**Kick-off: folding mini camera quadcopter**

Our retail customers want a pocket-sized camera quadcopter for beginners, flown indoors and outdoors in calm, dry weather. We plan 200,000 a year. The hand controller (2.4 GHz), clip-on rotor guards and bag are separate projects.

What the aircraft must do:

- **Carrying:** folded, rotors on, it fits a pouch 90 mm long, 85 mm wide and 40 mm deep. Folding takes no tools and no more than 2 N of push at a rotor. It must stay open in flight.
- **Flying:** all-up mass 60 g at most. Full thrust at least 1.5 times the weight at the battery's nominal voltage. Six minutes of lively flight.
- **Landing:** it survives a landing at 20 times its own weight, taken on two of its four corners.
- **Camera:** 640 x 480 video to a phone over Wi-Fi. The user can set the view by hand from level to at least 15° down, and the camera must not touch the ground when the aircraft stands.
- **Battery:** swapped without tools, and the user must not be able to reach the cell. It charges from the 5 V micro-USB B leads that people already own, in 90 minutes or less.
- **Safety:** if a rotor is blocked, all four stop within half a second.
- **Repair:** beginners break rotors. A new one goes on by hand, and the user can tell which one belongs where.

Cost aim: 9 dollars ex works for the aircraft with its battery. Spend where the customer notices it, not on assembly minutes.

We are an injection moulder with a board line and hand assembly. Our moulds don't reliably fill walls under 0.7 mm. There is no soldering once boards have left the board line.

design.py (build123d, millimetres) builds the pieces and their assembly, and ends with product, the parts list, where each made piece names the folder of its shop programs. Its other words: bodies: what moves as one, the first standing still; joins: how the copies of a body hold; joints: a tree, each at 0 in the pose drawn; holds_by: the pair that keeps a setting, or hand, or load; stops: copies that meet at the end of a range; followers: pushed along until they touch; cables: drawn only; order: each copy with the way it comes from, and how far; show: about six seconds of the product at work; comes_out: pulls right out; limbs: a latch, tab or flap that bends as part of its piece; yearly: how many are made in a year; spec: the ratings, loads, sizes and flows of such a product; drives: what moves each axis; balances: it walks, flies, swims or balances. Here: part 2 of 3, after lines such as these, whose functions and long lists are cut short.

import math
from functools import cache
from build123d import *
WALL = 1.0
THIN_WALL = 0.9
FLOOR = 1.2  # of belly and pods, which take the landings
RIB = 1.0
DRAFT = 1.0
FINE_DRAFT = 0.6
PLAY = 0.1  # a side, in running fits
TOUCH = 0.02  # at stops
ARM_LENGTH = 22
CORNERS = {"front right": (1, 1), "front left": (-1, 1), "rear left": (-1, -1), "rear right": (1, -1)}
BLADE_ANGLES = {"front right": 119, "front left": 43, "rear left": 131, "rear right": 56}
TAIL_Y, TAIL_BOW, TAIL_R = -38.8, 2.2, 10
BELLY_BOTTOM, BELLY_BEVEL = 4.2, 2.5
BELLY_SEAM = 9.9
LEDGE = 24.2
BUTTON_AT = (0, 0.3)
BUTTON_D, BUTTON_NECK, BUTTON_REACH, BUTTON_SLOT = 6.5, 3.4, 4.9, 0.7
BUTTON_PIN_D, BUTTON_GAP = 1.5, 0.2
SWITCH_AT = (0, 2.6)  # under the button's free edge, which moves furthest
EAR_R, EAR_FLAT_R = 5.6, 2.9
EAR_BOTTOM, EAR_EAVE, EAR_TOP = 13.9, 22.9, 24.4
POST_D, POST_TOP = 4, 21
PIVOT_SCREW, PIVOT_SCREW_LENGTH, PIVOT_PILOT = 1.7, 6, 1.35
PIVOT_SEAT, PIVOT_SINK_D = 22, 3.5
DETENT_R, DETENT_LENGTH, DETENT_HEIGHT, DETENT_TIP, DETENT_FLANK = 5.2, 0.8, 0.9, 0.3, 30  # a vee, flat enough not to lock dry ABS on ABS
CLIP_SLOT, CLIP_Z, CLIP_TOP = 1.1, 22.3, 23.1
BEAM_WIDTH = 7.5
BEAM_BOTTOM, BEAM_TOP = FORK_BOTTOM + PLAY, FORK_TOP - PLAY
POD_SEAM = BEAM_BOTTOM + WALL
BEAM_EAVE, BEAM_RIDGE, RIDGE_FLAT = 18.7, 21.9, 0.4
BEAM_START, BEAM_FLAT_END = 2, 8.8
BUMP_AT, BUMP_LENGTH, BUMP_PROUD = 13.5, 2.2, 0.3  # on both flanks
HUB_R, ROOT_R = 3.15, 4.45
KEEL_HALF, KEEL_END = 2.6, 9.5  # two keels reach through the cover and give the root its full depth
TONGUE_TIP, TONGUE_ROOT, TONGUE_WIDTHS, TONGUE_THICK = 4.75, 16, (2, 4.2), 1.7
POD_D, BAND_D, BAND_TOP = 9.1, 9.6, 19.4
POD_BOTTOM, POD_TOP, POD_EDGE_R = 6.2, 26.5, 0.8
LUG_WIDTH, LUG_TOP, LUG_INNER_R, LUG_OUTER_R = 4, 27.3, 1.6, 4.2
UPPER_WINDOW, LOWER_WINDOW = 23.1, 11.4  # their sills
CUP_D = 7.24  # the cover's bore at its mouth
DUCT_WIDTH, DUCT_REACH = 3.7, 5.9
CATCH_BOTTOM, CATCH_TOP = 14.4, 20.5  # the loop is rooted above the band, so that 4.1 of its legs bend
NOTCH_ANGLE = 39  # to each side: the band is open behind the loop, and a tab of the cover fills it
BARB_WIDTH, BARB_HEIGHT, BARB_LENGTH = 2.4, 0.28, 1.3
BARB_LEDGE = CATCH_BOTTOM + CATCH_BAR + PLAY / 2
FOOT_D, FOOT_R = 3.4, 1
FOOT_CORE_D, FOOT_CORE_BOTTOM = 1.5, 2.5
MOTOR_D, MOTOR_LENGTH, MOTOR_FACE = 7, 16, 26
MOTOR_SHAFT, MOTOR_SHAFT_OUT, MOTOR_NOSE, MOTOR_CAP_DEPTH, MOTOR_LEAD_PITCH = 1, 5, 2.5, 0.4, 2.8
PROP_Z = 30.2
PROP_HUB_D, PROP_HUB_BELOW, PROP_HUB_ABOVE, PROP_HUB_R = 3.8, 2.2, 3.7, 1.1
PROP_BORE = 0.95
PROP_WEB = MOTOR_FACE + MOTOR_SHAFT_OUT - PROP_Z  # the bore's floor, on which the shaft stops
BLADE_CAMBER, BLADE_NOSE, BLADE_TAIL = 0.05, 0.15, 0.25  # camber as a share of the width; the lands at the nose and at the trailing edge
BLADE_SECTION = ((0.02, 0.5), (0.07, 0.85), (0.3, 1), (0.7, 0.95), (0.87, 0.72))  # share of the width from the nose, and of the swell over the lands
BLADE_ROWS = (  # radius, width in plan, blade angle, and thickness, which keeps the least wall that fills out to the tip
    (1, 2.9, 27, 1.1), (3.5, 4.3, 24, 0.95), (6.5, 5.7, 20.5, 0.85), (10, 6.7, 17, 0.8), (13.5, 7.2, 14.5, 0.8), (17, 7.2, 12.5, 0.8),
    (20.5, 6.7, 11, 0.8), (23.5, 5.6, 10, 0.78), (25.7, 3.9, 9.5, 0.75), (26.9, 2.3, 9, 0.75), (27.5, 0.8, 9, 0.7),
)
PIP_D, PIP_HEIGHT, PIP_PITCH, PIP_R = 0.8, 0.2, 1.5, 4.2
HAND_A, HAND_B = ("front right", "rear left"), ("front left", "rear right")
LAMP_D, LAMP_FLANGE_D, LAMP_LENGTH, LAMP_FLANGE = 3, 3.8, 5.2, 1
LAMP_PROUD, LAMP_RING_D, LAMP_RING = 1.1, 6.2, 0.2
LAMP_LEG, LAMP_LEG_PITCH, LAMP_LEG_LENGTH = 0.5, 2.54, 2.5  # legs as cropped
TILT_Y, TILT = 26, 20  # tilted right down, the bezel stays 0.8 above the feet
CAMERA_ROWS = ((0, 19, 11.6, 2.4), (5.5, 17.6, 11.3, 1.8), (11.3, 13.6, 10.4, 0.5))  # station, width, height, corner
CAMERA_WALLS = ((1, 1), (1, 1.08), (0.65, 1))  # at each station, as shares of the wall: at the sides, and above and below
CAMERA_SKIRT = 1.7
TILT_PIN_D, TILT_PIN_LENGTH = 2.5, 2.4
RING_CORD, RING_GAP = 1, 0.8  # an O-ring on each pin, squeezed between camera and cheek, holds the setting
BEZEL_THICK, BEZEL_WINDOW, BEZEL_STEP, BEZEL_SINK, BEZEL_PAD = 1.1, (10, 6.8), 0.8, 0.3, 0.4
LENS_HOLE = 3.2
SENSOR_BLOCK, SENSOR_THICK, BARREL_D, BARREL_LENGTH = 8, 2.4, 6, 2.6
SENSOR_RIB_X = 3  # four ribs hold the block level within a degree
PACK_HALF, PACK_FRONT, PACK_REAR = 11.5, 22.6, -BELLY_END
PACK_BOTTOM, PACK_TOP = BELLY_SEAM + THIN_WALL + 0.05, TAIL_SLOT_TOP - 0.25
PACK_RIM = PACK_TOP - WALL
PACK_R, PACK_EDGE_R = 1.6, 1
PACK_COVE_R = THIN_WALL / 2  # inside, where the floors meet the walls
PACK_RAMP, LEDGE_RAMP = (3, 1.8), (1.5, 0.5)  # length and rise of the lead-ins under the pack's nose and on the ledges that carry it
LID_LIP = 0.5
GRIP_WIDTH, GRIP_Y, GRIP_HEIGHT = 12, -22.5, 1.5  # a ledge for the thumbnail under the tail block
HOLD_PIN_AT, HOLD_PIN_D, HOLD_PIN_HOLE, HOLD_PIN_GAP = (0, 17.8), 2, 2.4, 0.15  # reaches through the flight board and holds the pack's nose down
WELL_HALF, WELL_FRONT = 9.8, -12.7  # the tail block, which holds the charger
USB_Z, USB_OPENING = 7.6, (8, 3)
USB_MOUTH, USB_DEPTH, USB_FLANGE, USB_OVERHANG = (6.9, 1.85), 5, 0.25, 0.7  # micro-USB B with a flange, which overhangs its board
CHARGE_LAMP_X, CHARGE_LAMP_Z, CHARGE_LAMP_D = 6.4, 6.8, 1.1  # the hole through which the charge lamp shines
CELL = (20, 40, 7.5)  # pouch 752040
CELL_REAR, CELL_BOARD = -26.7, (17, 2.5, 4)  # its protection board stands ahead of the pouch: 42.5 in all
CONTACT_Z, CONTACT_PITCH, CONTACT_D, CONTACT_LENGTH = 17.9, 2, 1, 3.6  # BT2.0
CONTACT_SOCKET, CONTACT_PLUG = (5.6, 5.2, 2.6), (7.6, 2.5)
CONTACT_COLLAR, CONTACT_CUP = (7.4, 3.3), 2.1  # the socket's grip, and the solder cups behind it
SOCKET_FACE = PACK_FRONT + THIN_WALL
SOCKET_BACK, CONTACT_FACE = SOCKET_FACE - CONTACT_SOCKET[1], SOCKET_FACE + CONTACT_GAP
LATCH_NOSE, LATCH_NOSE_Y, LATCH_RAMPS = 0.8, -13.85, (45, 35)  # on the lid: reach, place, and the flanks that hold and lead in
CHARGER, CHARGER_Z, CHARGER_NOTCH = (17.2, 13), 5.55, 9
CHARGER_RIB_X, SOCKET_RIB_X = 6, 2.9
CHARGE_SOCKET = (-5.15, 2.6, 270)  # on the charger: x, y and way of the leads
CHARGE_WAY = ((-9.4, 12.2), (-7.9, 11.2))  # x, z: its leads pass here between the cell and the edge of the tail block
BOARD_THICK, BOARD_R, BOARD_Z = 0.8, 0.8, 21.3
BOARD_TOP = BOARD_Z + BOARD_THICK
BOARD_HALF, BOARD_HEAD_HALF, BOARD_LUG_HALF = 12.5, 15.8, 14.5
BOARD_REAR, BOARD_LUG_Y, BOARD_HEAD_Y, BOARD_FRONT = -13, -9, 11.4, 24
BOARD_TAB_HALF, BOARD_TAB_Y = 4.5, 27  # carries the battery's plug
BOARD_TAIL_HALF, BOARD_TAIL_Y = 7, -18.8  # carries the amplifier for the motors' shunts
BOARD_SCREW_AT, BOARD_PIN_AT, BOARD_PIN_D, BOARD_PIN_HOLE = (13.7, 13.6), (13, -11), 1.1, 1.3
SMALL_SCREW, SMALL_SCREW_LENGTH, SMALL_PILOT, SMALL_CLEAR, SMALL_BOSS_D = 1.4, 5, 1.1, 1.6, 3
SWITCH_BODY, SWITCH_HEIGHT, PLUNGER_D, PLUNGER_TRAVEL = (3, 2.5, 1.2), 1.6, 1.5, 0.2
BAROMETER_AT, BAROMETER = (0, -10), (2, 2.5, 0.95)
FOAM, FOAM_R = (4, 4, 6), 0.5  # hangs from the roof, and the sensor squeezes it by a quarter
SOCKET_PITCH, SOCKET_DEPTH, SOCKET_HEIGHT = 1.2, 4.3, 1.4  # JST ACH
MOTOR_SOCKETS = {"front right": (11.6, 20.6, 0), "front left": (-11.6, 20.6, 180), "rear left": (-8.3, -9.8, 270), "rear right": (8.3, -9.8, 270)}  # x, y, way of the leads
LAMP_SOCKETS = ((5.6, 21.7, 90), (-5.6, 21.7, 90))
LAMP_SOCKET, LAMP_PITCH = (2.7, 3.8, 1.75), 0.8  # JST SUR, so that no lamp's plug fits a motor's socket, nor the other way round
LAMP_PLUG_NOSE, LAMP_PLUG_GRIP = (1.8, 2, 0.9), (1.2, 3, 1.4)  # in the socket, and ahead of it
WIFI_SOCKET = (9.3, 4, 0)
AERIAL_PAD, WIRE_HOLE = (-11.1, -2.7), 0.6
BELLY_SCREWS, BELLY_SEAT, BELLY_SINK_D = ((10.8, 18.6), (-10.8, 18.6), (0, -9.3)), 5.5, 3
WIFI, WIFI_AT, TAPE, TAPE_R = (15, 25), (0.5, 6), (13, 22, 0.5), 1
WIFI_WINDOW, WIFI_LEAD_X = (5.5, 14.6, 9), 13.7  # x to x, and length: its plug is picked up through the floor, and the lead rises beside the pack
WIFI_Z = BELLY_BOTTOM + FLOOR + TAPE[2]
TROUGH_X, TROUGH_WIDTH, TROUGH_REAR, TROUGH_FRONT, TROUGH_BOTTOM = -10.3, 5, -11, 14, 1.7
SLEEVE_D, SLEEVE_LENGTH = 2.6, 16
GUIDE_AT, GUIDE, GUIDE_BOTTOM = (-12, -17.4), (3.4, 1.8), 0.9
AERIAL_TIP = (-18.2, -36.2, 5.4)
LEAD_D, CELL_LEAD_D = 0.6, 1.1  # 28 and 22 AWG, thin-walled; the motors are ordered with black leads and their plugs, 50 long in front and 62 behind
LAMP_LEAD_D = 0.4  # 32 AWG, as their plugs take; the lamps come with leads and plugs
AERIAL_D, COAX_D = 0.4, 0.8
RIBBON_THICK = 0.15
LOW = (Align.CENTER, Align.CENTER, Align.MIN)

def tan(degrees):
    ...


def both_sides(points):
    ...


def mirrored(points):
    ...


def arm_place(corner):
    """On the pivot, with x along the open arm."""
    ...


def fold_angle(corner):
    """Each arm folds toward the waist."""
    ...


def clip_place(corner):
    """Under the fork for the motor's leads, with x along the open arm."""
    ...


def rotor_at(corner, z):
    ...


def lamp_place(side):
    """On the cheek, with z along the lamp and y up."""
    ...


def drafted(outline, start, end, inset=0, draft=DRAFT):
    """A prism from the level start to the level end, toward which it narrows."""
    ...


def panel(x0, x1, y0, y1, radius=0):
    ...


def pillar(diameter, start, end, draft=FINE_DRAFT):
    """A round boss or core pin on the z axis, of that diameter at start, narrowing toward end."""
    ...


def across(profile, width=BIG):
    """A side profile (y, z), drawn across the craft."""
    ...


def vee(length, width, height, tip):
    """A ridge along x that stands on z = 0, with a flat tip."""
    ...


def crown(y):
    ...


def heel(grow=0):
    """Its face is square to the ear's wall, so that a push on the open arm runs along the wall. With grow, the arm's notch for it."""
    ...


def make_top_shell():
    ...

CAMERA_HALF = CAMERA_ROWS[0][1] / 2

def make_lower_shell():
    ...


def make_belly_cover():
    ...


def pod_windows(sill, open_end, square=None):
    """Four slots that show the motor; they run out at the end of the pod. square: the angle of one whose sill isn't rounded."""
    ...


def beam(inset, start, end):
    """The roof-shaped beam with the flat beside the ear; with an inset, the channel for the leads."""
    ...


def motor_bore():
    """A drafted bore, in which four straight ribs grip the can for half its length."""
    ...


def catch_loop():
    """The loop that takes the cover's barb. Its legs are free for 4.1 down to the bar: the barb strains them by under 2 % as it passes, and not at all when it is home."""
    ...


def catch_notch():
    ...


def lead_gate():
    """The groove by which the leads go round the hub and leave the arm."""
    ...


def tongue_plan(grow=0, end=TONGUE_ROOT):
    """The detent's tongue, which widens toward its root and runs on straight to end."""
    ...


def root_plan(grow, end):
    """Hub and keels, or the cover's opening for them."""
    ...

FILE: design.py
def make_arm_a():
    """Front right and rear left: the leads leave on the -y side."""
    with BuildPart() as arm:
        add(beam(0, BEAM_START, ARM_LENGTH))
        with BuildSketch(Plane.XY.offset(POD_SEAM)):  # the beam is square within the ear
            add(panel(0, EAR_R, PLAY / 2 - BEAM_WIDTH / 2, BEAM_WIDTH / 2 - PLAY / 2))
            Circle(EAR_R - PLAY / 2, mode=Mode.INTERSECT)
        extrude(amount=BEAM_TOP - POD_SEAM)
        add(heel(2 * PLAY), mode=Mode.SUBTRACT)
        with Locations(*[(BUMP_AT, side * (BEAM_WIDTH / 2 - BUMP_PROUD)) for side in (1, -1)]):
            add(drafted(panel(-BUMP_LENGTH / 2, BUMP_LENGTH / 2, -2 * BUMP_PROUD, 2 * BUMP_PROUD, 0.5), POD_SEAM, BEAM_EAVE - PLAY, draft=5))
        add(drafted(root_plan(0, KEEL_END), POD_SEAM, BEAM_BOTTOM, draft=0))
        with Locations((ARM_LENGTH, 0)):
            add(pillar(POD_D, POD_SEAM, POD_TOP))
            add(pillar(BAND_D, POD_SEAM, BAND_TOP, DRAFT))
        add(beam(WALL, 0, ARM_LENGTH - 2) & drafted(tongue_plan(2 * PLAY, ARM_LENGTH), BEAM_BOTTOM, BEAM_RIDGE, draft=0), mode=Mode.SUBTRACT)
        add(lead_gate(), mode=Mode.SUBTRACT)
        add(pillar(2 * HUB_R, BEAM_BOTTOM, POD_SEAM, 0))
        add(pillar(2 * HUB_R, POD_SEAM, BEAM_TOP))
        add(pillar(POST_D + 2 * PLAY, BEAM_BOTTOM, BEAM_TOP, DRAFT), mode=Mode.SUBTRACT)
        add(motor_bore(), mode=Mode.SUBTRACT)
        with Locations((ARM_LENGTH, 0)):
            add(pillar(MOTOR_D, MOTOR_FACE, POD_TOP, 0), mode=Mode.SUBTRACT)
        with BuildSketch(Plane.XY.offset(MOTOR_FACE)):  # four lugs reach over the can
            with Locations((ARM_LENGTH, 0)):
                Circle(LUG_OUTER_R)
                Circle(LUG_INNER_R, mode=Mode.SUBTRACT)
                with PolarLocations(LUG_WIDTH / math.sqrt(2) + 2 * math.sqrt(2), 4, 45, rotate=False):
                    Rectangle(4, 4, mode=Mode.SUBTRACT)
        extrude(amount=LUG_TOP - MOTOR_FACE)
        add([catch_notch(), pod_windows(UPPER_WINDOW, LUG_TOP + 1)], mode=Mode.SUBTRACT)
        add(catch_loop())
    return arm.part


def make_arm_b():
    with BuildPart() as arm:
        add(mirror(make_arm_a(), Plane.XZ, mode=Mode.PRIVATE))
    return arm.part


def motor_cup():
    """The lower half of the motor's bore, and the duct by which its leads rise."""
    with BuildPart() as cup:
        add(pillar(CUP_D, POD_SEAM, POD_BOTTOM + FLOOR))
        add(pillar(FOOT_CORE_D, POD_BOTTOM + FLOOR, FOOT_CORE_BOTTOM, 2))
        add(drafted(panel(WALL - DUCT_REACH, 0, WALL - DUCT_WIDTH / 2, DUCT_WIDTH / 2 - WALL), POD_SEAM, LOWER_WINDOW, draft=FINE_DRAFT))
    return cup.part.moved(Pos(ARM_LENGTH, 0))


def lower_windows():
    """The inner one opens into the duct, and is square."""
    return pod_windows(LOWER_WINDOW, POD_BOTTOM - 1, square=180)


def barb():
    """Round like the pod, so that it spreads the loop alike all across."""
    wall = POD_D / 2
    with BuildPart() as hook:
        with BuildSketch(Plane.XZ):
            Polygon(*[(wall + r, BARB_LEDGE + z) for r, z in ((-0.5, 0), (BARB_HEIGHT, 0), (BARB_HEIGHT, 0.3), (-0.1, BARB_LENGTH), (-0.5, BARB_LENGTH))], align=None)
        revolve(axis=Axis.Z)
        add(drafted(panel(0, POD_D, -BARB_WIDTH / 2, BARB_WIDTH / 2), CATCH_BOTTOM, POD_SEAM, draft=0), mode=Mode.INTERSECT)
    return hook.part


def catch_tab():
    """It fills the notch behind the loop, and keeps the cover in line with the arm and its barb in the loop."""
    angle, inner, outer, top = NOTCH_ANGLE - 0.6, CUP_D / 2, POD_D / 2 - TOUCH, BAND_TOP - PLAY
    with BuildPart() as tab:
        with BuildSketch(Plane.XZ.rotated((0, 0, -angle))) as section:
            Polygon((inner, POD_SEAM), (outer, POD_SEAM), (outer, top), (inner, top), align=None)
            chamfer(section.vertices().group_by(Axis.Y)[-1], 0.15)
        revolve(axis=Axis.Z, revolution_arc=2 * angle)
    return tab.part.moved(Pos(ARM_LENGTH, 0))


def tongue():
    """Drawn free. It thickens toward its root; its vee, as wide as its tip, gives 2.6 N on the ear's rim and 20 to 35 mN m against folding."""
    with BuildPart() as spring:
        with BuildSketch(Plane.XZ):
            Polygon((TONGUE_TIP, BEAM_BOTTOM), (TONGUE_ROOT + 1, BEAM_BOTTOM), (TONGUE_ROOT + 1, BEAM_BOTTOM + TONGUE_THICK), (TONGUE_ROOT, BEAM_BOTTOM + TONGUE_THICK), (TONGUE_TIP, POD_SEAM), align=None)
        extrude(amount=KEEL_HALF, both=True)
        with Locations(Location((DETENT_R, 0, BEAM_BOTTOM), (180, 0, 0))):
            add(vee(DETENT_LENGTH, DETENT_TIP + 2 * DETENT_HEIGHT / tan(DETENT_FLANK), DETENT_HEIGHT, DETENT_TIP))
        add(drafted(tongue_plan(), EAR_BOTTOM, BEAM_TOP, draft=0), mode=Mode.INTERSECT)
    return spring.part


def make_arm_cover():
    """Closes the arm from below; it carries the lower pod, the foot and the detent's tongue."""
    with BuildPart() as pod:
        add(pillar(POD_D, POD_SEAM, POD_BOTTOM))
        fillet(pod.edges().sort_by(Axis.Z)[0], POD_EDGE_R)
        add(pillar(FOOT_D, POD_BOTTOM, 0, DRAFT))
        fillet(pod.edges().sort_by(Axis.Z)[0], FOOT_R)
        add(drafted(panel(-DUCT_REACH, 0, -DUCT_WIDTH / 2, DUCT_WIDTH / 2, 0.6), POD_SEAM, LOWER_WINDOW, draft=FINE_DRAFT))
        add(barb())
    with BuildPart() as cover:
        with BuildSketch(Plane.XY.offset(BEAM_BOTTOM)):
            Circle(ROOT_R)
            Rectangle(ARM_LENGTH, BEAM_WIDTH, align=(Align.MIN, Align.CENTER))
            add(root_plan(PLAY, TONGUE_ROOT), mode=Mode.SUBTRACT)
        extrude(amount=WALL)
        add(tongue())
        with Locations((ARM_LENGTH, 0)):
            add(pod.part)
        add(motor_cup(), mode=Mode.SUBTRACT)
        add(catch_tab())
        with Locations((ARM_LENGTH, 0)), PolarLocations(0, 4, 45):  # ribs under the can's rim
            add(drafted(panel(MOTOR_D / 2 - 0.9, MOTOR_D / 2 + 0.4, -WALL / 2, WALL / 2), POD_BOTTOM + FLOOR, MOTOR_FACE - MOTOR_LENGTH - 1.5 * PLAY))
        add(lower_windows(), mode=Mode.SUBTRACT)
    return cover.part


# ---------------------------------------------------------------- propellers
def camber_line(width, angle, share):
    """y and z on the middle line of a blade's section, at that share of its width from the nose."""
    y = width * (0.5 - share)
    return y, y * tan(angle) + 4 * BLADE_CAMBER * width * share * (1 - share)


def propeller(pips):
    """Turns anticlockwise, seen from above. Its blades are cambered aerofoils with a round nose and a thin trailing edge."""
    with BuildPart() as blade:
        for radius, width, angle, thick in BLADE_ROWS:
            stations = ((0, 0), *BLADE_SECTION, (1, 0))
            lands = [BLADE_NOSE + (BLADE_TAIL - BLADE_NOSE) * share for share, _ in stations]
            depths = [land + swell * (thick - land) for land, (_, swell) in zip(lands, stations)]
            middle = [camber_line(width, angle, share) for share, _ in stations]
            with BuildSketch(Plane.YZ.offset(radius)):
                with BuildLine():
                    back, face = (Spline([(y, z + side * depth / 2) for (y, z), depth in zip(middle, depths)]) for side in (1, -1))
                    for end in (0, 1):
                        Line(back @ end, face @ end)
                make_face()
        loft()
        for k in range(pips):
            radius, width, angle, thick = BLADE_ROWS[1]
            level = camber_line(width, angle, 0.5)[1]
            with Locations((PIP_R + k * PIP_PITCH, 0)):
                add(pillar(PIP_D, level, level + thick / 2 + PIP_HEIGHT, 5))
    with BuildPart() as whole:
        with BuildSketch(Plane.XZ) as hub:
            radius, bore, band = PROP_HUB_D / 2, PROP_BORE / 2, 1.2
            Polygon((bore, 0.3 - PROP_HUB_BELOW), (bore + 0.3, -PROP_HUB_BELOW), (radius - 0.05, -PROP_HUB_BELOW), (radius, -band), (radius, band), (radius - 0.08, PROP_HUB_ABOVE),
                    (bore, PROP_HUB_ABOVE), (bore, PROP_WEB + WALL), (0, PROP_WEB + WALL), (0, PROP_WEB), (bore, PROP_WEB), align=None)
            fillet(hub.vertices().group_by(Axis.Y)[-1].sort_by(Axis.X)[-1], PROP_HUB_R)
        revolve(axis=Axis.Z)
        with PolarLocations(0, 2):
            add(blade.part)
    return whole.part


def make_propeller_a():
    return propeller(1)


def make_propeller_b():
    with BuildPart() as other_hand:
        add(mirror(propeller(2), Plane.XZ, mode=Mode.PRIVATE))
    return other_hand.part


# ---------------------------------------------------------------- camera; built about the tilt axis, looking along +z
CAMERA_FRONT = CAMERA_ROWS[-1][0]


def camera_body(inset):
    """With an inset, the room inside, which flares toward its open back."""
    plans = []
    for (station, width, height, corner), (side, top) in zip(CAMERA_ROWS, CAMERA_WALLS):
        with BuildSketch() as plan:
            RectangleRounded(width - 2 * side * inset, height - 2 * top * inset, max(corner - inset, 0.3))
        plans.append(Pos(0, 0, min(station, CAMERA_FRONT - inset)) * plan.sketch)
    with BuildPart() as body:
        loft(plans)
        add(drafted(plans[0], 0, -CAMERA_SKIRT, draft=-FINE_DRAFT if inset else 0))
    return body.part


def make_camera_housing():
    inside = CAMERA_FRONT - WALL
    with BuildPart() as housing:
        add(camera_body(0))
        with BuildSketch(Plane.YZ):
            Circle(TILT_PIN_D / 2)
        extrude(amount=CAMERA_HALF + TILT_PIN_LENGTH, both=True)
        chamfer(housing.edges().group_by(Axis.X)[0] + housing.edges().group_by(Axis.X)[-1], 0.3)
        add(camera_body(WALL), mode=Mode.SUBTRACT)
        with BuildSketch(Plane.XY.offset(CAMERA_FRONT)):  # the black face, which locates the bezel
            RectangleRounded(BEZEL_WINDOW[0] - 2 * PLAY, BEZEL_WINDOW[1] - 2 * PLAY, 0.3)
        extrude(amount=BEZEL_PAD)
        add(pillar(BARREL_D + 2 * PLAY + 2 * WALL, inside, inside - 1.5))  # collar for the lens barrel
        back, face = inside - BARREL_LENGTH - SENSOR_THICK, SENSOR_BLOCK / 2
        for side in (1, -1):  # ribs above and below the sensor's block, with a lead-in
            with BuildPart(mode=Mode.PRIVATE) as rib:
                add(across([(side * (face + y), z) for y, z in ((0, inside), (0.05, back), (0.9, back - 1.2), (0.9, inside))]))
                add(drafted(panel(-0.55, 0.55, 0, side * SENSOR_BLOCK), inside, 0, draft=FINE_DRAFT), mode=Mode.INTERSECT)
            with Locations(*both_sides([(SENSOR_RIB_X, 0)])):
                add(rib.part)
        add(pillar(BARREL_D + 2 * PLAY, inside - 1.5, inside, 0), mode=Mode.SUBTRACT)
        add(pillar(LENS_HOLE, inside, CAMERA_FRONT + BEZEL_PAD, 0), mode=Mode.SUBTRACT)
    return housing.part


def make_bezel():
    width, height, corner = CAMERA_ROWS[-1][1:]
    with BuildPart() as bezel:
        with BuildSketch():
            RectangleRounded(width, height, corner)
        extrude(amount=BEZEL_THICK)
        chamfer(bezel.faces().sort_by(Axis.Z)[-1].edges(), 0.15)
        with BuildSketch():
            RectangleRounded(*BEZEL_WINDOW, 0.3)
        extrude(amount=BEZEL_THICK, mode=Mode.SUBTRACT)
        with BuildSketch(Plane.XY.offset(BEZEL_THICK)):
            RectangleRounded(BEZEL_WINDOW[0] + 2 * BEZEL_STEP, BEZEL_WINDOW[1] + 2 * BEZEL_STEP, 0.8)
        extrude(amount=-BEZEL_SINK, taper=35, mode=Mode.SUBTRACT)
    return bezel.part


def make_friction_ring():
    with BuildPart() as ring:
        Torus((TILT_PIN_D + RING_CORD) / 2, RING_CORD / 2)
    return ring.part


def make_camera_head():
    """The front of its lens barrel lies on z = 0."""
    with BuildPart() as head:
        add(pillar(BARREL_D, 0, -BARREL_LENGTH, 0))
        chamfer(head.edges().sort_by(Axis.Z)[-1], 0.3)
        add(pillar(LENS_HOLE - 0.4, 0, 0.6, 30))
        with Locations((0, 0, -BARREL_LENGTH - SENSOR_THICK)):
            Box(SENSOR_BLOCK, SENSOR_BLOCK, SENSOR_THICK, align=LOW)
    return head.part


# ---------------------------------------------------------------- battery pack
@cache
def pack_body(inset):
    """The tray for the cell, with a ramp under its nose, and the narrower tail block below it."""
    top, bottom, grow = PACK_RIM + inset, PACK_BOTTOM + inset, inset * (1 - tan(FINE_DRAFT))
    flare = (PACK_RIM - PACK_BOTTOM) * tan(FINE_DRAFT)
    run, rise = PACK_RAMP
    with BuildPart() as body:
        add(drafted(panel(-WELL_HALF - flare, WELL_HALF + flare, PACK_REAR, WELL_FRONT + flare, PACK_R), top, BELLY_BOTTOM + inset, grow, FINE_DRAFT))
        fillet(body.faces().sort_by(Axis.Z)[0].edges(), PACK_COVE_R if inset else PACK_EDGE_R)
        with BuildPart() as tray:
            add(drafted(panel(-PACK_HALF, PACK_HALF, PACK_REAR, PACK_FRONT, PACK_R), top, bottom, grow, FINE_DRAFT))
            start = PACK_FRONT - run - 0.3 * inset
            add(across(((start, bottom), (start + 2 * run, bottom), (start + 2 * run, bottom + 2 * rise))), mode=Mode.SUBTRACT)
            if inset == THIN_WALL:  # a cove round the floor
                fillet([e for e in tray.edges() if e.bounding_box().max.Z < bottom + rise + 1], PACK_COVE_R)
        if inset == THIN_WALL:  # the charge lead passes over these edges
            fillet([e for e in body.edges().filter_by(Axis.Y) if abs(e.center().Z - bottom) < TOUCH and abs(e.center().X) < WELL_HALF], inset * 0.7)
    return body.part


def usb_opening(outward=1.0):
    """With the hole for the charge lamp beside it."""
    with BuildPart() as opening:
        with BuildSketch(Plane.XZ.offset(-PACK_REAR + outward)):
            with Locations((0, USB_Z)):
                RectangleRounded(*USB_OPENING, 0.5)
            with Locations((CHARGE_LAMP_X, CHARGE_LAMP_Z)):
                Circle(CHARGE_LAMP_D / 2)
        extrude(amount=-outward - THIN_WALL - 0.2)
    return opening.part


def contact_notch():
    half = CONTACT_SOCKET[0] / 2 + 0.1
    return drafted(panel(-half, half, PACK_FRONT - 2, PACK_FRONT + 0.3), PACK_RIM, CONTACT_Z - CONTACT_SOCKET[2] / 2, draft=FINE_DRAFT)


USB_FACE = PACK_REAR + THIN_WALL + 0.25
CHARGER_Y = USB_FACE + CHARGER[1] / 2


def make_battery_case():
    floor, sill = PACK_BOTTOM + THIN_WALL, CONTACT_Z - CONTACT_SOCKET[2] / 2
    with BuildPart() as case:
        add(pack_body(0))
        add(pack_body(THIN_WALL), mode=Mode.SUBTRACT)
        for x in (-CHARGER_RIB_X, CHARGER_RIB_X):  # the charger lies on these, and the block's end walls take the USB plug's push and pull
            add(drafted(panel(x - RIB / 2, x + RIB / 2, PACK_REAR + 0.8, WELL_FRONT - 0.5), BELLY_BOTTOM + 0.8, CHARGER_Z, draft=0))
        for x in (-SOCKET_RIB_X, SOCKET_RIB_X):  # the contact socket lies on these, with its collar between their posts and the front wall
            with BuildPart() as rib:
                add(drafted(panel(x - 0.55, x + 0.55, SOCKET_BACK - RIB - PLAY, PACK_FRONT - 0.5), floor, PACK_RIM - LID_LIP - PLAY, draft=FINE_DRAFT))
                add(across(((SOCKET_BACK - TOUCH, sill), (PACK_FRONT, sill), (PACK_FRONT, PACK_RIM), (SOCKET_BACK - PLAY, PACK_RIM))), mode=Mode.SUBTRACT)
                add(pack_body(THIN_WALL / 2), mode=Mode.INTERSECT)
        with Locations(Location((0, GRIP_Y, BELLY_BOTTOM), (180, 0, 0))):  # the ledge for the thumbnail, and ribs for the thumb ahead of it
            add(drafted(panel(-GRIP_WIDTH / 2, GRIP_WIDTH / 2, -FLOOR / 2, FLOOR / 2, 0.4), 0, GRIP_HEIGHT, draft=3))
            with Locations(*[(0, -3 - 2 * k) for k in range(3)]):
                add(vee(GRIP_WIDTH, 0.9, 0.25, 0.4))
        add([usb_opening(), contact_notch()], mode=Mode.SUBTRACT)
    return case.part

def make_battery_lid():
    plan = panel(-PACK_HALF, PACK_HALF, PACK_REAR, PACK_FRONT, PACK_R)
    with BuildPart() as lid:
        add(drafted(plan, PACK_RIM, PACK_RIM - LID_LIP, THIN_WALL + PLAY, 3))  # lip that locates it; open at the tail, so that no edge stands over the pouch
        add(drafted(panel(-PACK_HALF, PACK_HALF, TAIL_Y, PACK_FRONT), PACK_RIM - LID_LIP, PACK_RIM, THIN_WALL + PLAY + RIB, 0), mode=Mode.SUBTRACT)
        add(drafted(plan, PACK_RIM, PACK_TOP))
        chamfer(lid.faces().sort_by(Axis.Z)[-1].edges(), 0.4)
        half = CONTACT_SOCKET[0] / 2
        add(drafted(panel(-half, half, PACK_FRONT - THIN_WALL - 0.3, PACK_FRONT - 0.05), PACK_RIM, CONTACT_Z + CONTACT_SOCKET[2] / 2 + PLAY))  # closes the socket's notch
        with BuildSketch(Plane.XY.offset(PACK_RIM)):  # the latch's noses
            behind, ahead = (LATCH_NOSE / tan(ramp) for ramp in LATCH_RAMPS)
            with Locations((PACK_HALF, LATCH_NOSE_Y)):
                Polygon((-WALL, -behind), (0, -behind), (LATCH_NOSE, 0), (LATCH_NOSE, 0.3), (0, 0.3 + ahead), (-WALL, 0.3 + ahead), align=None)
            mirror(about=Plane.YZ)
        extrude(amount=WALL)
    return lid.part


def make_cell():
    """Its protection board lies under tape at the +y end. Its maker fits the contact socket, the charge lead and its plug."""
    width, length, thick = CELL
    with BuildPart() as cell:
        Box(width, length, thick, align=(Align.CENTER, Align.MIN, Align.MIN))
        fillet(cell.edges().filter_by(Axis.Y), 0.35 * thick)
        fillet(cell.faces().sort_by(Axis.Y)[0].edges(), 0.8)
        with Locations((0, length + CELL_BOARD[1] / 2, thick / 2)):
            Box(*CELL_BOARD)
    return cell.part


def make_charger_board():
    """The flange of the USB socket hangs in its notch."""
    with BuildPart() as board:
        with BuildSketch():
            RectangleRounded(*CHARGER, BOARD_R)
            with Locations((0, -CHARGER[1] / 2)):
                RectangleRounded(CHARGER_NOTCH, 2 * USB_OVERHANG, 0.5, mode=Mode.SUBTRACT)
        extrude(amount=BOARD_THICK)
    return board.part


def make_usb_socket():
    """Micro-USB B; its flanged mouth lies on y = 0."""
    with BuildPart() as socket:
        for grow, depth, mode in ((0.3, USB_DEPTH, Mode.ADD), (0.3 + USB_FLANGE, USB_OVERHANG - PLAY, Mode.ADD), (0, USB_DEPTH - 1.5, Mode.SUBTRACT)):
            with BuildSketch(Plane.XZ) as mouth:
                with Locations((0, USB_MOUTH[1] / 2 + 0.3)):
                    Rectangle(USB_MOUTH[0] + 2 * grow, USB_MOUTH[1] + 2 * grow)
                chamfer(mouth.vertices().group_by(Axis.Y)[0], 0.75)
            extrude(amount=-depth, mode=mode)
        with Locations((0, 0.7, 1.2)):
            Box(5, USB_DEPTH - 1, 0.6, align=(Align.CENTER, Align.MIN, Align.MIN))
    return socket.part


def make_contact_socket():
    """Its mouth lies on y = 0."""
    _, length, height = CONTACT_SOCKET
    with BuildPart() as socket:
        Box(*CONTACT_SOCKET, align=(Align.CENTER, Align.MAX, Align.CENTER))
        with Locations((0, -length)):
            Box(*CONTACT_COLLAR, height, align=(Align.CENTER, Align.MIN, Align.CENTER))
        with Locations(Plane.ZX), GridLocations(0, CONTACT_PITCH, 1, 2):
            CounterSinkHole(CONTACT_D / 2, CONTACT_D / 2 + 0.4, CONTACT_LENGTH + 0.5)
        with BuildSketch(Plane.XZ.offset(length)):
            with GridLocations(CONTACT_PITCH, 0, 2, 1):
                Circle(CELL_LEAD_D / 2)
        extrude(amount=CONTACT_CUP)
    return socket.part


def make_contact_plug():
    """Hangs under the flight board; its face lies on y = 0 and its pins on z = 0."""
    height, rise = CONTACT_SOCKET[2], BOARD_Z - CONTACT_Z
    with BuildPart() as plug:
        with Locations((0, 0, -height / 2)):
            Box(*CONTACT_PLUG, rise + height / 2, align=(Align.CENTER, Align.MIN, Align.MIN))
        with BuildSketch(Plane.XZ):
            with GridLocations(CONTACT_PITCH, 0, 2, 1):
                Circle(CONTACT_D / 2)
        extrude(amount=CONTACT_LENGTH)
        chamfer(plug.edges().group_by(Axis.Y)[0], 0.2)
        with Locations((0, CONTACT_PLUG[1] / 2, rise)), GridLocations(CONTACT_PITCH, 0, 2, 1):
            Cylinder(CONTACT_D / 2, BOARD_THICK + 0.7, align=LOW)
    return plug.part


# ---------------------------------------------------------------- flight board and bought parts
CONTACT_LEGS = both_sides([(CONTACT_PITCH / 2, CONTACT_FACE + CONTACT_PLUG[1] / 2)])
CONTACT_HOLE = CONTACT_D + 2 * PLAY


def make_flight_board():
    with BuildPart() as board:
        with BuildSketch() as plan:
            Polygon(*mirrored((
                (BOARD_TAIL_HALF, BOARD_TAIL_Y), (BOARD_TAIL_HALF, BOARD_REAR),
                (BOARD_LUG_HALF, BOARD_REAR), (BOARD_LUG_HALF, BOARD_LUG_Y), (BOARD_HALF, BOARD_LUG_Y), (BOARD_HALF, BOARD_HEAD_Y),
                (BOARD_HEAD_HALF, BOARD_HEAD_Y), (BOARD_HEAD_HALF, BOARD_FRONT), (BOARD_TAB_HALF, BOARD_FRONT), (BOARD_TAB_HALF, BOARD_TAB_Y),
            )), align=None)
            fillet(plan.vertices(), BOARD_R)
            with Locations(*both_sides([BOARD_SCREW_AT])):
                Circle(SMALL_CLEAR / 2, mode=Mode.SUBTRACT)
            with Locations(*both_sides([BOARD_PIN_AT])):
                Circle(BOARD_PIN_HOLE / 2, mode=Mode.SUBTRACT)
            with Locations(HOLD_PIN_AT):
                Circle(HOLD_PIN_HOLE / 2, mode=Mode.SUBTRACT)
            with Locations(*CONTACT_LEGS):
                Circle(CONTACT_HOLE / 2, mode=Mode.SUBTRACT)
            with Locations(AERIAL_PAD):
                Circle(WIRE_HOLE / 2, mode=Mode.SUBTRACT)
        extrude(amount=BOARD_THICK)
    return board.part


def plug_block(poles, grow=0):
    """JST ACH housing; its leads leave along +x, and a key on one side turns it the right way."""
    with BuildPart() as block:
        with Locations((-SOCKET_DEPTH / 2 + 0.5 - grow, 0, 0.3)):
            Box(SOCKET_DEPTH - 0.5 + grow, poles * SOCKET_PITCH + 0.4 + 2 * grow, SOCKET_HEIGHT - 0.3, align=(Align.MIN, Align.CENTER, Align.MIN))
        with Locations((0.8, poles * SOCKET_PITCH / 2 + 0.2, 0.3)):
            Box(0.8 + 2 * grow, 0.6 + 2 * grow, SOCKET_HEIGHT - 0.3, align=LOW)
    return block.part


def board_socket(poles):
    with BuildPart() as socket:
        Box(SOCKET_DEPTH, poles * SOCKET_PITCH + 1.8, SOCKET_HEIGHT, align=LOW)
        add(plug_block(poles, -0.01), mode=Mode.SUBTRACT)
    return socket.part


def make_lead_socket():
    return board_socket(2)


def make_lead_plug():
    return plug_block(2)


def lamp_plug_nose(grow=0):
    """It enters along -x; a key on its top turns it the right way."""
    length, width, height = LAMP_PLUG_NOSE
    with BuildPart() as nose:
        with BuildSketch(Plane.YZ.offset(LAMP_SOCKET[0] / 2)):
            with Locations((0, LAMP_SOCKET[2] / 2)):
                Rectangle(width + 2 * grow, height + 2 * grow)
                Rectangle(LAMP_PITCH / 2 + 2 * grow, height / 2 + 0.2, align=(Align.CENTER, Align.MIN))
        extrude(amount=-length)
    return nose.part


def make_lamp_socket():
    with BuildPart() as socket:
        Box(*LAMP_SOCKET, align=LOW)
        add(lamp_plug_nose(-0.01), mode=Mode.SUBTRACT)
    return socket.part


def make_lamp_plug():
    with BuildPart() as plug:
        add(lamp_plug_nose())
        chamfer(plug.faces().sort_by(Axis.X)[0].edges(), 0.1)
        with Locations((LAMP_SOCKET[0] / 2, 0, LAMP_SOCKET[2] / 2)):
            Box(*LAMP_PLUG_GRIP, align=(Align.MIN, Align.CENTER, Align.CENTER))
    return plug.part


def make_charge_socket():
    return board_socket(3)


def make_charge_plug():
    return plug_block(3)


def make_wifi_socket():
    return board_socket(4)


def make_wifi_plug():
    return plug_block(4)


def make_power_switch():
    with BuildPart() as switch:
        Box(*SWITCH_BODY, align=LOW)
        with Locations((0, 0, SWITCH_BODY[2])):
            Hole(PLUNGER_D / 2 + 0.03, 2 * PLUNGER_TRAVEL)
    return switch.part


def make_switch_plunger():
    with BuildPart() as plunger:
        with Locations((0, 0, SWITCH_BODY[2] - PLUNGER_TRAVEL)):
            Cylinder(PLUNGER_D / 2, SWITCH_HEIGHT - SWITCH_BODY[2] + PLUNGER_TRAVEL, align=LOW)
    return plunger.part


def make_barometer():
    with BuildPart() as sensor:
        Box(*BAROMETER, align=LOW)
        with Locations((0.4, 0.7, BAROMETER[2])):
            Hole(0.15, 0.3)
    return sensor.part


def make_barometer_foam():
    with BuildPart() as foam:
        with BuildSketch():
            RectangleRounded(*FOAM[:2], FOAM_R)
        extrude(amount=FOAM[2])
    return foam.part


def make_foam_tape():
    with BuildPart() as tape:
        with BuildSketch():
            RectangleRounded(*TAPE[:2], TAPE_R)
        extrude(amount=TAPE[2])
    return tape.part


def make_wifi_module():
    with BuildPart() as module:
        with BuildSketch():
            RectangleRounded(*WIFI, 1)
        extrude(amount=BOARD_THICK)
        for at, size in (((-1, -1), (7, 7, 0.9)), ((-1, -8.5), (5, 4, 1.5)), ((5, -8.5), (2.5, 3.2, 0.8)), ((-1.5, 9.8), (10, 4, 1.2))):  # processor, flash, crystal, ribbon socket
            with Locations((*at, BOARD_THICK)):
                Box(*size, align=LOW)
    return module.part


def make_wifi_aerial():
    with BuildPart() as sleeve:
        Cylinder(SLEEVE_D / 2, SLEEVE_LENGTH, align=LOW)
        chamfer(sleeve.edges().filter_by(GeomType.CIRCLE), 0.7)
    return sleeve.part


def make_motor_can():
    with BuildPart() as can:
        with Locations((0, 0, -MOTOR_LENGTH)):
            Cylinder(MOTOR_D / 2, MOTOR_LENGTH, align=LOW)
        fillet(can.edges().group_by(Axis.Z)[-1], 0.4)
        Cylinder(MOTOR_NOSE / 2, 0.5, align=LOW)
        with Locations((0, 0, -MOTOR_LENGTH)):
            Cylinder(MOTOR_D / 2 - 0.5, MOTOR_CAP_DEPTH, align=LOW, mode=Mode.SUBTRACT)
        with Locations((0, 0, 0.5)):
            Hole(MOTOR_SHAFT / 2 + 0.03, MOTOR_LENGTH - 1.5)
    return can.part


def make_motor_shaft():
    with BuildPart() as shaft:
        with Locations((0, 0, 3 - MOTOR_LENGTH)):
            Cylinder(MOTOR_SHAFT / 2, MOTOR_SHAFT_OUT + MOTOR_LENGTH - 3, align=LOW)
        chamfer(shaft.edges().group_by(Axis.Z)[-1], 0.1)
    return shaft.part


def make_lamp():
    with BuildPart() as lamp:
        Cylinder(LAMP_D / 2, LAMP_LENGTH, align=LOW)
        fillet(lamp.edges().sort_by(Axis.Z)[-1], LAMP_D / 2 - 0.05)
        Cylinder(LAMP_FLANGE_D / 2, LAMP_FLANGE, align=LOW)
        with Locations((0, 0, -LAMP_LEG_LENGTH)), GridLocations(LAMP_LEG_PITCH, 0, 2, 1):
            Box(LAMP_LEG, LAMP_LEG, LAMP_LEG_LENGTH, align=LOW)
    return lamp.part


def tapping_screw(diameter, length):
    """Pan head with a cross recess."""
    head, height = 1.9 * diameter, 0.83 * diameter
    with BuildPart() as screw:
        with BuildSketch(Plane.XZ) as half:
            Polygon((0, -length), (0.15, -length), (diameter / 2, 0.8 * diameter - length), (diameter / 2, 0), (head / 2, 0), (head / 2, height), (0, height), align=None)
            fillet(half.vertices().group_by(Axis.Y)[-1].sort_by(Axis.X)[-1], 0.45 * height)
        revolve(axis=Axis.Z)
        for turn in (0, 90):
            with BuildSketch(Plane.XZ.rotated((0, 0, turn))):
                Polygon(*mirrored(((0.1 * head, 0.3 * height), (0.3 * head, height))), align=None)
            extrude(amount=0.07 * head, both=True, mode=Mode.SUBTRACT)
    return screw.part


def make_pivot_screw():
    return tapping_screw(PIVOT_SCREW, PIVOT_SCREW_LENGTH)


def make_small_screw():
    return tapping_screw(SMALL_SCREW, SMALL_SCREW_LENGTH)


# ---------------------------------------------------------------- assembly
CAMERA_PLACE = Location((0, TILT_Y, BELLY_SEAM), (-90, 0, 0))
SLEEVE_Z = TROUGH_BOTTOM + WALL + SLEEVE_D / 2
SLEEVE_REAR = TROUGH_REAR + 1.6
FOAM_Z = (crown(BAROMETER_AT[1]) - WALL + BOARD_TOP + BAROMETER[2] - FOAM[2]) / 2  # in its free size, midway between roof and sensor


def on_board(x, y, turn=0):
    return Location((x, y, BOARD_TOP), (0, 0, turn))


def on_charger(x, y, turn=0):
    return Location((x, CHARGER_Y + y, CHARGER_Z + BOARD_THICK), (0, 0, turn))


def propeller_place(corner):
    return Location(rotor_at(corner, PROP_Z), (0, 0, BLADE_ANGLES[corner]))


if __name__ == "__main__":
    arm_a, arm_b, arm_cover = make_arm_a(), make_arm_b(), make_arm_cover()
    propeller_a, propeller_b = make_propeller_a(), make_propeller_b()
    can, shaft, lamp = make_motor_can(), make_motor_shaft(), make_lamp()
    pivot_screw, small_screw = make_pivot_screw(), make_small_screw()
    friction_ring = make_friction_ring()
    lead_socket, lead_plug = make_lead_socket(), make_lead_plug()
    lamp_socket, lamp_plug = make_lamp_socket(), make_lamp_plug()
    assembly = Compound(children=[
        Location() * make_lower_shell(),  # Lower shell-1
        Location() * make_top_shell(),  # Top shell-1
        Location() * make_belly_cover(),  # Belly cover-1
        *[arm_place(corner) * arm_a for corner in HAND_A],  # Arm A
        *[arm_place(corner) * arm_b for corner in HAND_B],  # Arm B
        *[arm_place(corner) * arm_cover for corner in CORNERS],  # Arm cover
        *[Location(rotor_at(corner, MOTOR_FACE)) * can for corner in HAND_A],  # Motor can
        *[Location(rotor_at(corner, MOTOR_FACE)) * shaft for corner in HAND_A],  # Motor shaft
        *[Location(rotor_at(corner, MOTOR_FACE)) * can for corner in HAND_B],  # Motor can CW
        *[Location(rotor_at(corner, MOTOR_FACE)) * shaft for corner in HAND_B],  # Motor shaft CW
        *[propeller_place(corner) * propeller_a for corner in HAND_A],  # Propeller A
        *[propeller_place(corner) * propeller_b for corner in HAND_B],  # Propeller B
        *[arm_place(corner) * Pos(0, 0, PIVOT_SEAT) * pivot_screw for corner in CORNERS],  # Pivot screw
        *[lamp_place(side) * Pos(0, 0, LAMP_PROUD - LAMP_LENGTH) * lamp for side in (1, -1)],  # Lamp
        CAMERA_PLACE * make_camera_housing(),  # Camera housing-1
        CAMERA_PLACE * Pos(0, 0, CAMERA_FRONT) * make_bezel(),  # Bezel-1
        CAMERA_PLACE * Pos(0, 0, CAMERA_FRONT - WALL) * make_camera_head(),  # Camera head-1
        *[Location((side * (CAMERA_HALF + RING_GAP / 2), TILT_Y, BELLY_SEAM), (0, 90, 0)) * friction_ring for side in (1, -1)],  # Friction ring
        Location((*WIFI_AT, WIFI_Z - TAPE[2])) * make_foam_tape(),  # Foam tape-1
        Location((*WIFI_AT, WIFI_Z)) * make_wifi_module(),  # Wi-Fi module-1
        Location((TROUGH_X, SLEEVE_REAR, SLEEVE_Z), (-90, 0, 0)) * make_wifi_aerial(),  # Wi-Fi aerial-1
        *[Location((*at, BELLY_SEAT), (180, 0, 0)) * small_screw for at in BELLY_SCREWS],  # Small screw
        *[on_board(*at) * small_screw for at in both_sides([BOARD_SCREW_AT])],  # Small screw
        Location((0, 0, BOARD_Z)) * make_flight_board(),  # Flight board-1
        on_board(*SWITCH_AT) * make_power_switch(),  # Power switch-1
        on_board(*SWITCH_AT) * make_switch_plunger(),  # Switch plunger-1
        on_board(*BAROMETER_AT) * make_barometer(),  # Barometer-1
        Location((*BAROMETER_AT, FOAM_Z)) * make_barometer_foam(),  # Barometer foam-1
        *[on_board(*at) * lead_socket for at in MOTOR_SOCKETS.values()],  # Lead socket
        *[on_board(*at) * lead_plug for at in MOTOR_SOCKETS.values()],  # Lead plug
        *[on_board(*at) * lamp_socket for at in LAMP_SOCKETS],  # Lamp socket
        *[on_board(*at) * lamp_plug for at in LAMP_SOCKETS],  # Lamp plug
        on_board(*WIFI_SOCKET) * make_wifi_socket(),  # Wi-Fi socket-1
        on_board(*WIFI_SOCKET) * make_wifi_plug(),  # Wi-Fi plug-1
        Location((0, CONTACT_FACE, CONTACT_Z)) * make_contact_plug(),  # Contact plug-1
        Location() * make_battery_case(),  # Battery case-1
        Location() * make_battery_lid(),  # Battery lid-1
        Location((0, CELL_REAR, PACK_BOTTOM + THIN_WALL)) * make_cell(),  # Cell-1
        Location((0, CHARGER_Y, CHARGER_Z)) * make_charger_board(),  # Charger board-1
        Location((0, USB_FACE, CHARGER_Z + BOARD_THICK)) * make_usb_socket(),  # USB socket-1
        on_charger(*CHARGE_SOCKET) * make_charge_socket(),  # Charge socket-1
        on_charger(*CHARGE_SOCKET) * make_charge_plug(),  # Charge plug-1
        Location((0, SOCKET_FACE, CONTACT_Z)) * make_contact_socket(),  # Contact socket-1
    ])


# ---------------------------------------------------------------- wiring
def run(body, corners, diameter):
    """Points and headings of a wire that runs from corner to corner, with bends of a little over three diameters."""
    points = [Vector(corner) for corner in corners]
    ways = [(b - a).normalized() for a, b in zip(points, points[1:])]
    marks = [(points[0], ways[0])]
    for point, before, after in zip(points[1:], ways, ways[1:]):
        back = max(3.3 * diameter, 1) * tan(before.get_angle(after) / 2)
        marks += [(point - before * back, before), (point + after * back, after)]
    marks.append((points[-1], ways[-1]))
    return [[body, [round(v, 2) for v in point], [round(v, 3) for v in way]] for point, way in marks]


def wire(diameter, colour, *runs):
    return {"d": diameter, "finish": f"{colour} plastic", "through": [mark for part in runs for mark in part]}


def plug_pole(socket, pole, out=0, on=on_board):
    """Where a lead leaves its plug; pole counts from the plug's middle."""
    return (on(*socket) * Pos(SOCKET_DEPTH / 2 + out, pole * SOCKET_PITCH, 0.85)).position


def motor_lead(corner, pole):
    """From the end cap up the duct, along the arm, round the hub, and up in a loose loop to the fork in the ear."""
    way, level = math.copysign(1, fold_angle(corner)), POD_SEAM + 0.9 - 0.32 * pole
    duct, side, sag = ARM_LENGTH - MOTOR_D / 2 - 0.65, 0.35 * pole * way, POD_BOTTOM + FLOOR + 0.6
    cap = MOTOR_FACE - MOTOR_LENGTH + MOTOR_CAP_DEPTH
    flat, exit_y = BEAM_TOP - WALL - 0.45, pole * way * MOTOR_LEAD_PITCH / 2
    in_arm = (
        (ARM_LENGTH, exit_y, cap), (ARM_LENGTH, exit_y, sag), (duct, side, sag), (duct, side, BEAM_BOTTOM + 2.7), (10.5, side, flat), (4.7, side + way * 0.2, flat),
        (2.6, way * 3.5, level), (-0.6, way * 3.7, level), (-1.6, way * 3.6, level + 0.9),
    )
    arm = [(arm_place(corner) * Pos(point)).position for point in in_arm]
    socket, front = MOTOR_SOCKETS[corner], CORNERS[corner][1] > 0
    clip = [(clip_place(corner) * Pos(along, pole * way * CLIP_SLOT / 4, CLIP_Z)).position for along in (0.6, -1.3)]
    to_plug = [plug_pole(socket, way * pole / 2, out) for out in ((1.2, 0) if front else (7, 0))]
    return wire(LEAD_D, "black", run(f"{corner} arm", arm, LEAD_D), run("body", clip + to_plug, LEAD_D))


def lamp_lead(side, pole):
    legs = [(lamp_place(side) * Pos(pole * LAMP_LEG_PITCH / 2, 0, LAMP_PROUD - LAMP_LENGTH - LAMP_LEG_LENGTH - more)).position for more in (0, 3)]
    plug = on_board(*LAMP_SOCKETS[side < 0]) * Pos(LAMP_SOCKET[0] / 2 + LAMP_PLUG_GRIP[0], -pole * LAMP_PITCH / 2, LAMP_SOCKET[2] / 2)
    return wire(LAMP_LEAD_D, "red" if pole > 0 else "black", run("body", legs + [(plug * Pos(out, 0)).position for out in (2, 0)], LAMP_LEAD_D))


def wifi_lead(pole, colour):
    x, y, z = plug_pole(WIFI_SOCKET, pole)
    shaft, pad = WIFI_LEAD_X, WIFI_Z + BOARD_THICK + LEAD_D / 2
    return wire(LEAD_D, colour, run("body", ((x, y, z), (shaft, y, z), (shaft, y, pad + 0.4), (WIFI_AT[0] + WIFI[0] / 2 - 1, y, pad)), LEAD_D))


CELL_FRONT, CELL_BOARD_Z = CELL_REAR + CELL[1] + CELL_BOARD[1], PACK_BOTTOM + THIN_WALL + (CELL[2] - CELL_BOARD[2]) / 2


def cell_lead(side):
    """From the end of the protection board, along it and up to the socket's cup."""
    x, y, z = side * CONTACT_PITCH / 2, CELL_FRONT + CELL_LEAD_D / 2, CELL_BOARD_Z + CELL_LEAD_D / 2
    return wire(CELL_LEAD_D, "red" if side > 0 else "black", run("battery", ((side * (CELL_BOARD[0] / 2 - 1), y, z), (x, y, z), (x, y, CONTACT_Z)), CELL_LEAD_D))


def charge_lead(pole, colour, x, z):
    """Minus, thermistor and plus: from the protection board along the cell's lower edge at x, z, down into the tail block, and in a loop to the plug."""
    start = Vector(-CELL_BOARD[0] / 2 + 1.5 + pole, CELL_FRONT - 0.5, CELL_BOARD_Z)
    plug, turn = (plug_pole(CHARGE_SOCKET, pole, out, on_charger) for out in (0, 3.7 - 1.5 * pole))
    (x0, z0), (x1, z1) = CHARGE_WAY
    corners = (start, (x, start.Y, z), (x, turn.Y + 8, z), (x0, turn.Y + 5, z0), (x1, turn.Y, z1), turn, plug)
    return wire(LEAD_D, colour, run("battery", corners, LEAD_D))


SENSOR_BACK = TILT_Y + CAMERA_FRONT - WALL - BARREL_LENGTH - SENSOR_THICK
WIFI_TOP, WIFI_FRONT = WIFI_Z + BOARD_THICK, WIFI_AT[1] + WIFI[1] / 2
RIBBON = wire(  # with a fold of slack inside the camera's housing
    RIBBON_THICK, "orange",
    run("camera", ((0, SENSOR_BACK, BELLY_SEAM), (0, SENSOR_BACK - 1.5, BELLY_SEAM), (0, SENSOR_BACK - 1.5, BELLY_SEAM + 3.5), (0, TILT_Y + 0.5, BELLY_SEAM + 3.5), (0, TILT_Y + 0.5, BELLY_SEAM)), RIBBON_THICK),
    run("body", ((0, WIFI_FRONT + 3, WIFI_TOP + 1), (0, WIFI_FRONT - 0.7, WIFI_TOP + 0.7)), RIBBON_THICK),
)
COAX = wire(COAX_D, "grey", run("body", (
    (WIFI_AT[0] - WIFI[0] / 2 + 1, TROUGH_FRONT - 2, WIFI_TOP + COAX_D / 2), (TROUGH_X, TROUGH_FRONT - 2, WIFI_TOP + COAX_D / 2),
    (TROUGH_X, SLEEVE_REAR + SLEEVE_LENGTH + 1.5, SLEEVE_Z), (TROUGH_X, SLEEVE_REAR + SLEEVE_LENGTH, SLEEVE_Z)), COAX_D))
WIFI_WHIP = wire(AERIAL_D, "black", run("body", (
    (TROUGH_X, SLEEVE_REAR, SLEEVE_Z - 0.3), (TROUGH_X, TROUGH_REAR - 0.6, SLEEVE_Z - 0.4), (GUIDE_AT[0], GUIDE_AT[1] + 1.5, 3.1), (GUIDE_AT[0], GUIDE_AT[1] - 1.5, 3.1),
    (-13.2, -26, 2.9), (-14.6, -29.8, 2.9), (-16.4, -33.2, 3.9), AERIAL_TIP), AERIAL_D))
CONTROL_WHIP = wire(AERIAL_D, "white", run("body", ((*AERIAL_PAD, BOARD_TOP), (*AERIAL_PAD, LEDGE + 0.6), (AERIAL_PAD[0], AERIAL_PAD[1] + 29, LEDGE + 0.6)), AERIAL_D))

# ---------------------------------------------------------------- product
BLACK, WHITE = "#161618 plastic", "#f0f0f4 plastic"
MOTOR = "coreless motor 7 x 16, shaft 1, 3.7 V, 55000 rpm"
MOTOR_CCW, MOTOR_CW = (f"{MOTOR}, {way} seen on the shaft with plus on pole 1" for way in ("anticlockwise", "clockwise"))  # for propellers A and B
SWITCH = "tactile switch B3U-1000P, 3 x 2.5 x 1.6, surface mount, 1.5 N"
NUMBER = {corner: k + 1 for k, corner in enumerate(CORNERS)}
HAND = {corner: f"{letter}-{k + 1}" for letter, hand in (("A", HAND_A), ("B", HAND_B)) for k, corner in enumerate(hand)}
CAN, SHAFT = ({corner: f"Motor {part}{way}-{k + 1}" for way, hand in (("", HAND_A), (" CW", HAND_B)) for k, corner in enumerate(hand)} for part in ("can", "shaft"))
PACK = ["Battery case-1", "Battery lid-1", "Cell-1", "Charger board-1", "USB socket-1", "Charge socket-1", "Charge plug-1", "Contact socket-1"]
SOCKETS, PLUGS = ([f"Lead {part}-{k + 1}" for k in range(len(MOTOR_SOCKETS))] for part in ("socket", "plug"))
LAMP_PLUGS = ["Lamp plug-1", "Lamp plug-2"]
ON_BOARD = [*SOCKETS, "Lamp socket-1", "Lamp socket-2", "Wi-Fi socket-1", "Power switch-1", "Barometer-1"]
BUTTON_SWING = round(math.degrees((BUTTON_GAP + PLUNGER_TRAVEL) / (BUTTON_REACH + SWITCH_AT[1] - BUTTON_AT[1])), 1)
LATCHES = {"right latch": 1, "left latch": -1}
ABOVE, BELOW, AHEAD, BEHIND, RIGHT, LEFT = [0, 0, 1], [0, 0, -1], [0, 1, 0], [0, -1, 0], [1, 0, 0], [-1, 0, 0]


def moulded(name, finish=BLACK, material="ABS"):
    return {name: {"folder": name.lower().replace(" ", "_"), "material": material, "finish": finish}}


def put(copies, way, travel):
    return {"put": copies if isinstance(copies, list) else [copies], "from": way, "travel": travel}


def turned(motion, angle):
    return {f"{corner} {motion}": angle(corner) for corner in CORNERS}


def spin(corner):
    return 1 if corner in HAND_A else -1


def stowed(corner):
    return spin(corner) * 1440 + (CORNERS[corner][0] * 45 - BLADE_ANGLES[corner] + 180) % 180 - 90


product = {
    "name": "Folding mini camera quadcopter",
    "yearly": 200000,
    "balances": True,
    "pieces": {
        **moulded("Top shell", WHITE), **moulded("Lower shell"), **moulded("Belly cover"),
        **moulded("Arm A"), **moulded("Arm B"), **moulded("Arm cover"),
        **moulded("Propeller A", material="PP"), **moulded("Propeller B", material="PP"),
        **moulded("Camera housing"), **moulded("Bezel", "chrome"),
        **moulded("Battery case"), **moulded("Battery lid"),
        "Flight board": {"folder": "flight_board", "material": "FR4", "finish": "green"},
        "Charger board": {"folder": "charger_board", "material": "FR4", "finish": "green"},
        "Barometer foam": {"folder": "barometer_foam", "material": "foam", "finish": "dark grey foam"},
        "Foam tape": {"folder": "foam_tape", "material": "foam", "finish": "white foam"},
        "Motor can": {"bought": MOTOR_CCW, "material": "steel, nickel plated", "finish": "nickel", "grams": 2.5},
        "Motor shaft": {"bought": MOTOR_CCW, "material": "stainless steel", "finish": "steel", "grams": 0.15},
        "Motor can CW": {"bought": MOTOR_CW, "material": "steel, nickel plated", "finish": "nickel", "grams": 2.5},
        "Motor shaft CW": {"bought": MOTOR_CW, "material": "stainless steel", "finish": "steel", "grams": 0.15},
        "Pivot screw": {"bought": f"TAPPING {PIVOT_SCREW}x{PIVOT_SCREW_LENGTH}", "finish": "nickel"},
        "Small screw": {"bought": f"TAPPING {SMALL_SCREW}x{SMALL_SCREW_LENGTH}", "finish": "nickel"},
        "Friction ring": {"bought": f"ORING {TILT_PIN_D}x{RING_CORD}", "material": "rubber NBR", "finish": "black rubber"},
        "Lamp": {"bought": "LED 3 mm white, 3 V 10 mA, legs cropped", "material": "epoxy", "finish": "clear", "grams": 0.1},
        "Camera head": {"bought": "camera head 640 x 480, 8 x 8 mm, 2.8 V, on a flex ribbon", "material": "plastic", "finish": "#5a0c14 plastic", "grams": 0.4},
        "Wi-Fi module": {"bought": "Wi-Fi video module 2.4 GHz, 15 x 25 mm, 3.7 V 0.2 A", "material": "FR4", "finish": "#173f78 plastic", "grams": 1.5},
        "Wi-Fi aerial": {"bought": "sleeve dipole aerial 2.4 GHz with whip and coaxial lead", "material": "brass in heat-shrink sleeve", "finish": "black rubber", "grams": 0.3},
        "Cell": {"bought": "lithium polymer pouch cell 752040, 3.7 V, 600 mAh, 20 C, with protection board, 10k thermistor and fitted leads", "material": "foil pouch, lithium polymer", "finish": "silver foil", "grams": 15},
        "USB socket": {"bought": "micro-USB B socket with flange, surface mount, 5 V 1.8 A", "material": "stainless steel", "finish": "steel", "grams": 0.2},
        "Charge socket": {"bought": "JST ACH socket BM03B-ACHSS, 3 poles, 2 A", "material": "PA6", "finish": "ivory plastic", "grams": 0.04},
        "Charge plug": {"bought": "JST ACH plug ACHR-03V-S, 3 poles, 2 A", "material": "PBT", "finish": "white plastic", "grams": 0.03},
        "Contact socket": {"bought": "battery connector socket BT2.0, 2 poles of 1 mm, 2 mm apart, 9 A", "material": "PA6", "finish": "black plastic", "grams": 0.2},
        "Contact plug": {"bought": "battery connector plug BT2.0, right-angle, 2 poles of 1 mm, 2 mm apart, 9 A", "material": "PA6", "finish": "black plastic", "grams": 0.25},
        "Lead socket": {"bought": "JST ACH socket BM02B-ACHSS, 2 poles, 2 A", "material": "PA6", "finish": "ivory plastic", "grams": 0.03},
        "Lead plug": {"bought": "JST ACH plug ACHR-02V-S, 2 poles, 2 A", "material": "PBT", "finish": "white plastic", "grams": 0.02},
        "Lamp socket": {"bought": "JST SUR socket SM02B-SURS-TF, 2 poles, 0.5 A", "material": "PA6", "finish": "ivory plastic", "grams": 0.02},
        "Lamp plug": {"bought": "JST SUR plug 02SUR-32S, 2 poles, 0.5 A", "material": "PA6", "finish": "white plastic", "grams": 0.01},
        "Wi-Fi socket": {"bought": "JST ACH socket BM04B-ACHSS, 4 poles, 1.5 A", "material": "PA6", "finish": "ivory plastic", "grams": 0.05},
        "Wi-Fi plug": {"bought": "JST ACH plug ACHR-04V-A-S, 4 poles, 1.5 A", "material": "PBT", "finish": "white plastic", "grams": 0.04},
        "Power switch": {"bought": SWITCH, "material": "PA6", "finish": "steel", "grams": 0.02},
        "Switch plunger": {"bought": SWITCH, "material": "PA6", "finish": "black plastic", "grams": 0.002},
        "Barometer": {"bought": "barometric pressure sensor BMP280, 3 V", "material": "steel", "finish": "steel", "grams": 0.01},
    },
    "bodies": {
        "body": ["Lower shell-1"],
        **{f"{corner} arm": [f"Arm {HAND[corner]}", f"Arm cover-{k}", CAN[corner]] for corner, k in NUMBER.items()},
        **{f"{corner} propeller": [SHAFT[corner], f"Propeller {HAND[corner]}"] for corner in CORNERS},
        "camera": ["Camera housing-1", "Bezel-1", "Camera head-1", "Friction ring-1", "Friction ring-2"],
        "battery": PACK,
        "plunger": ["Switch plunger-1"],
    },
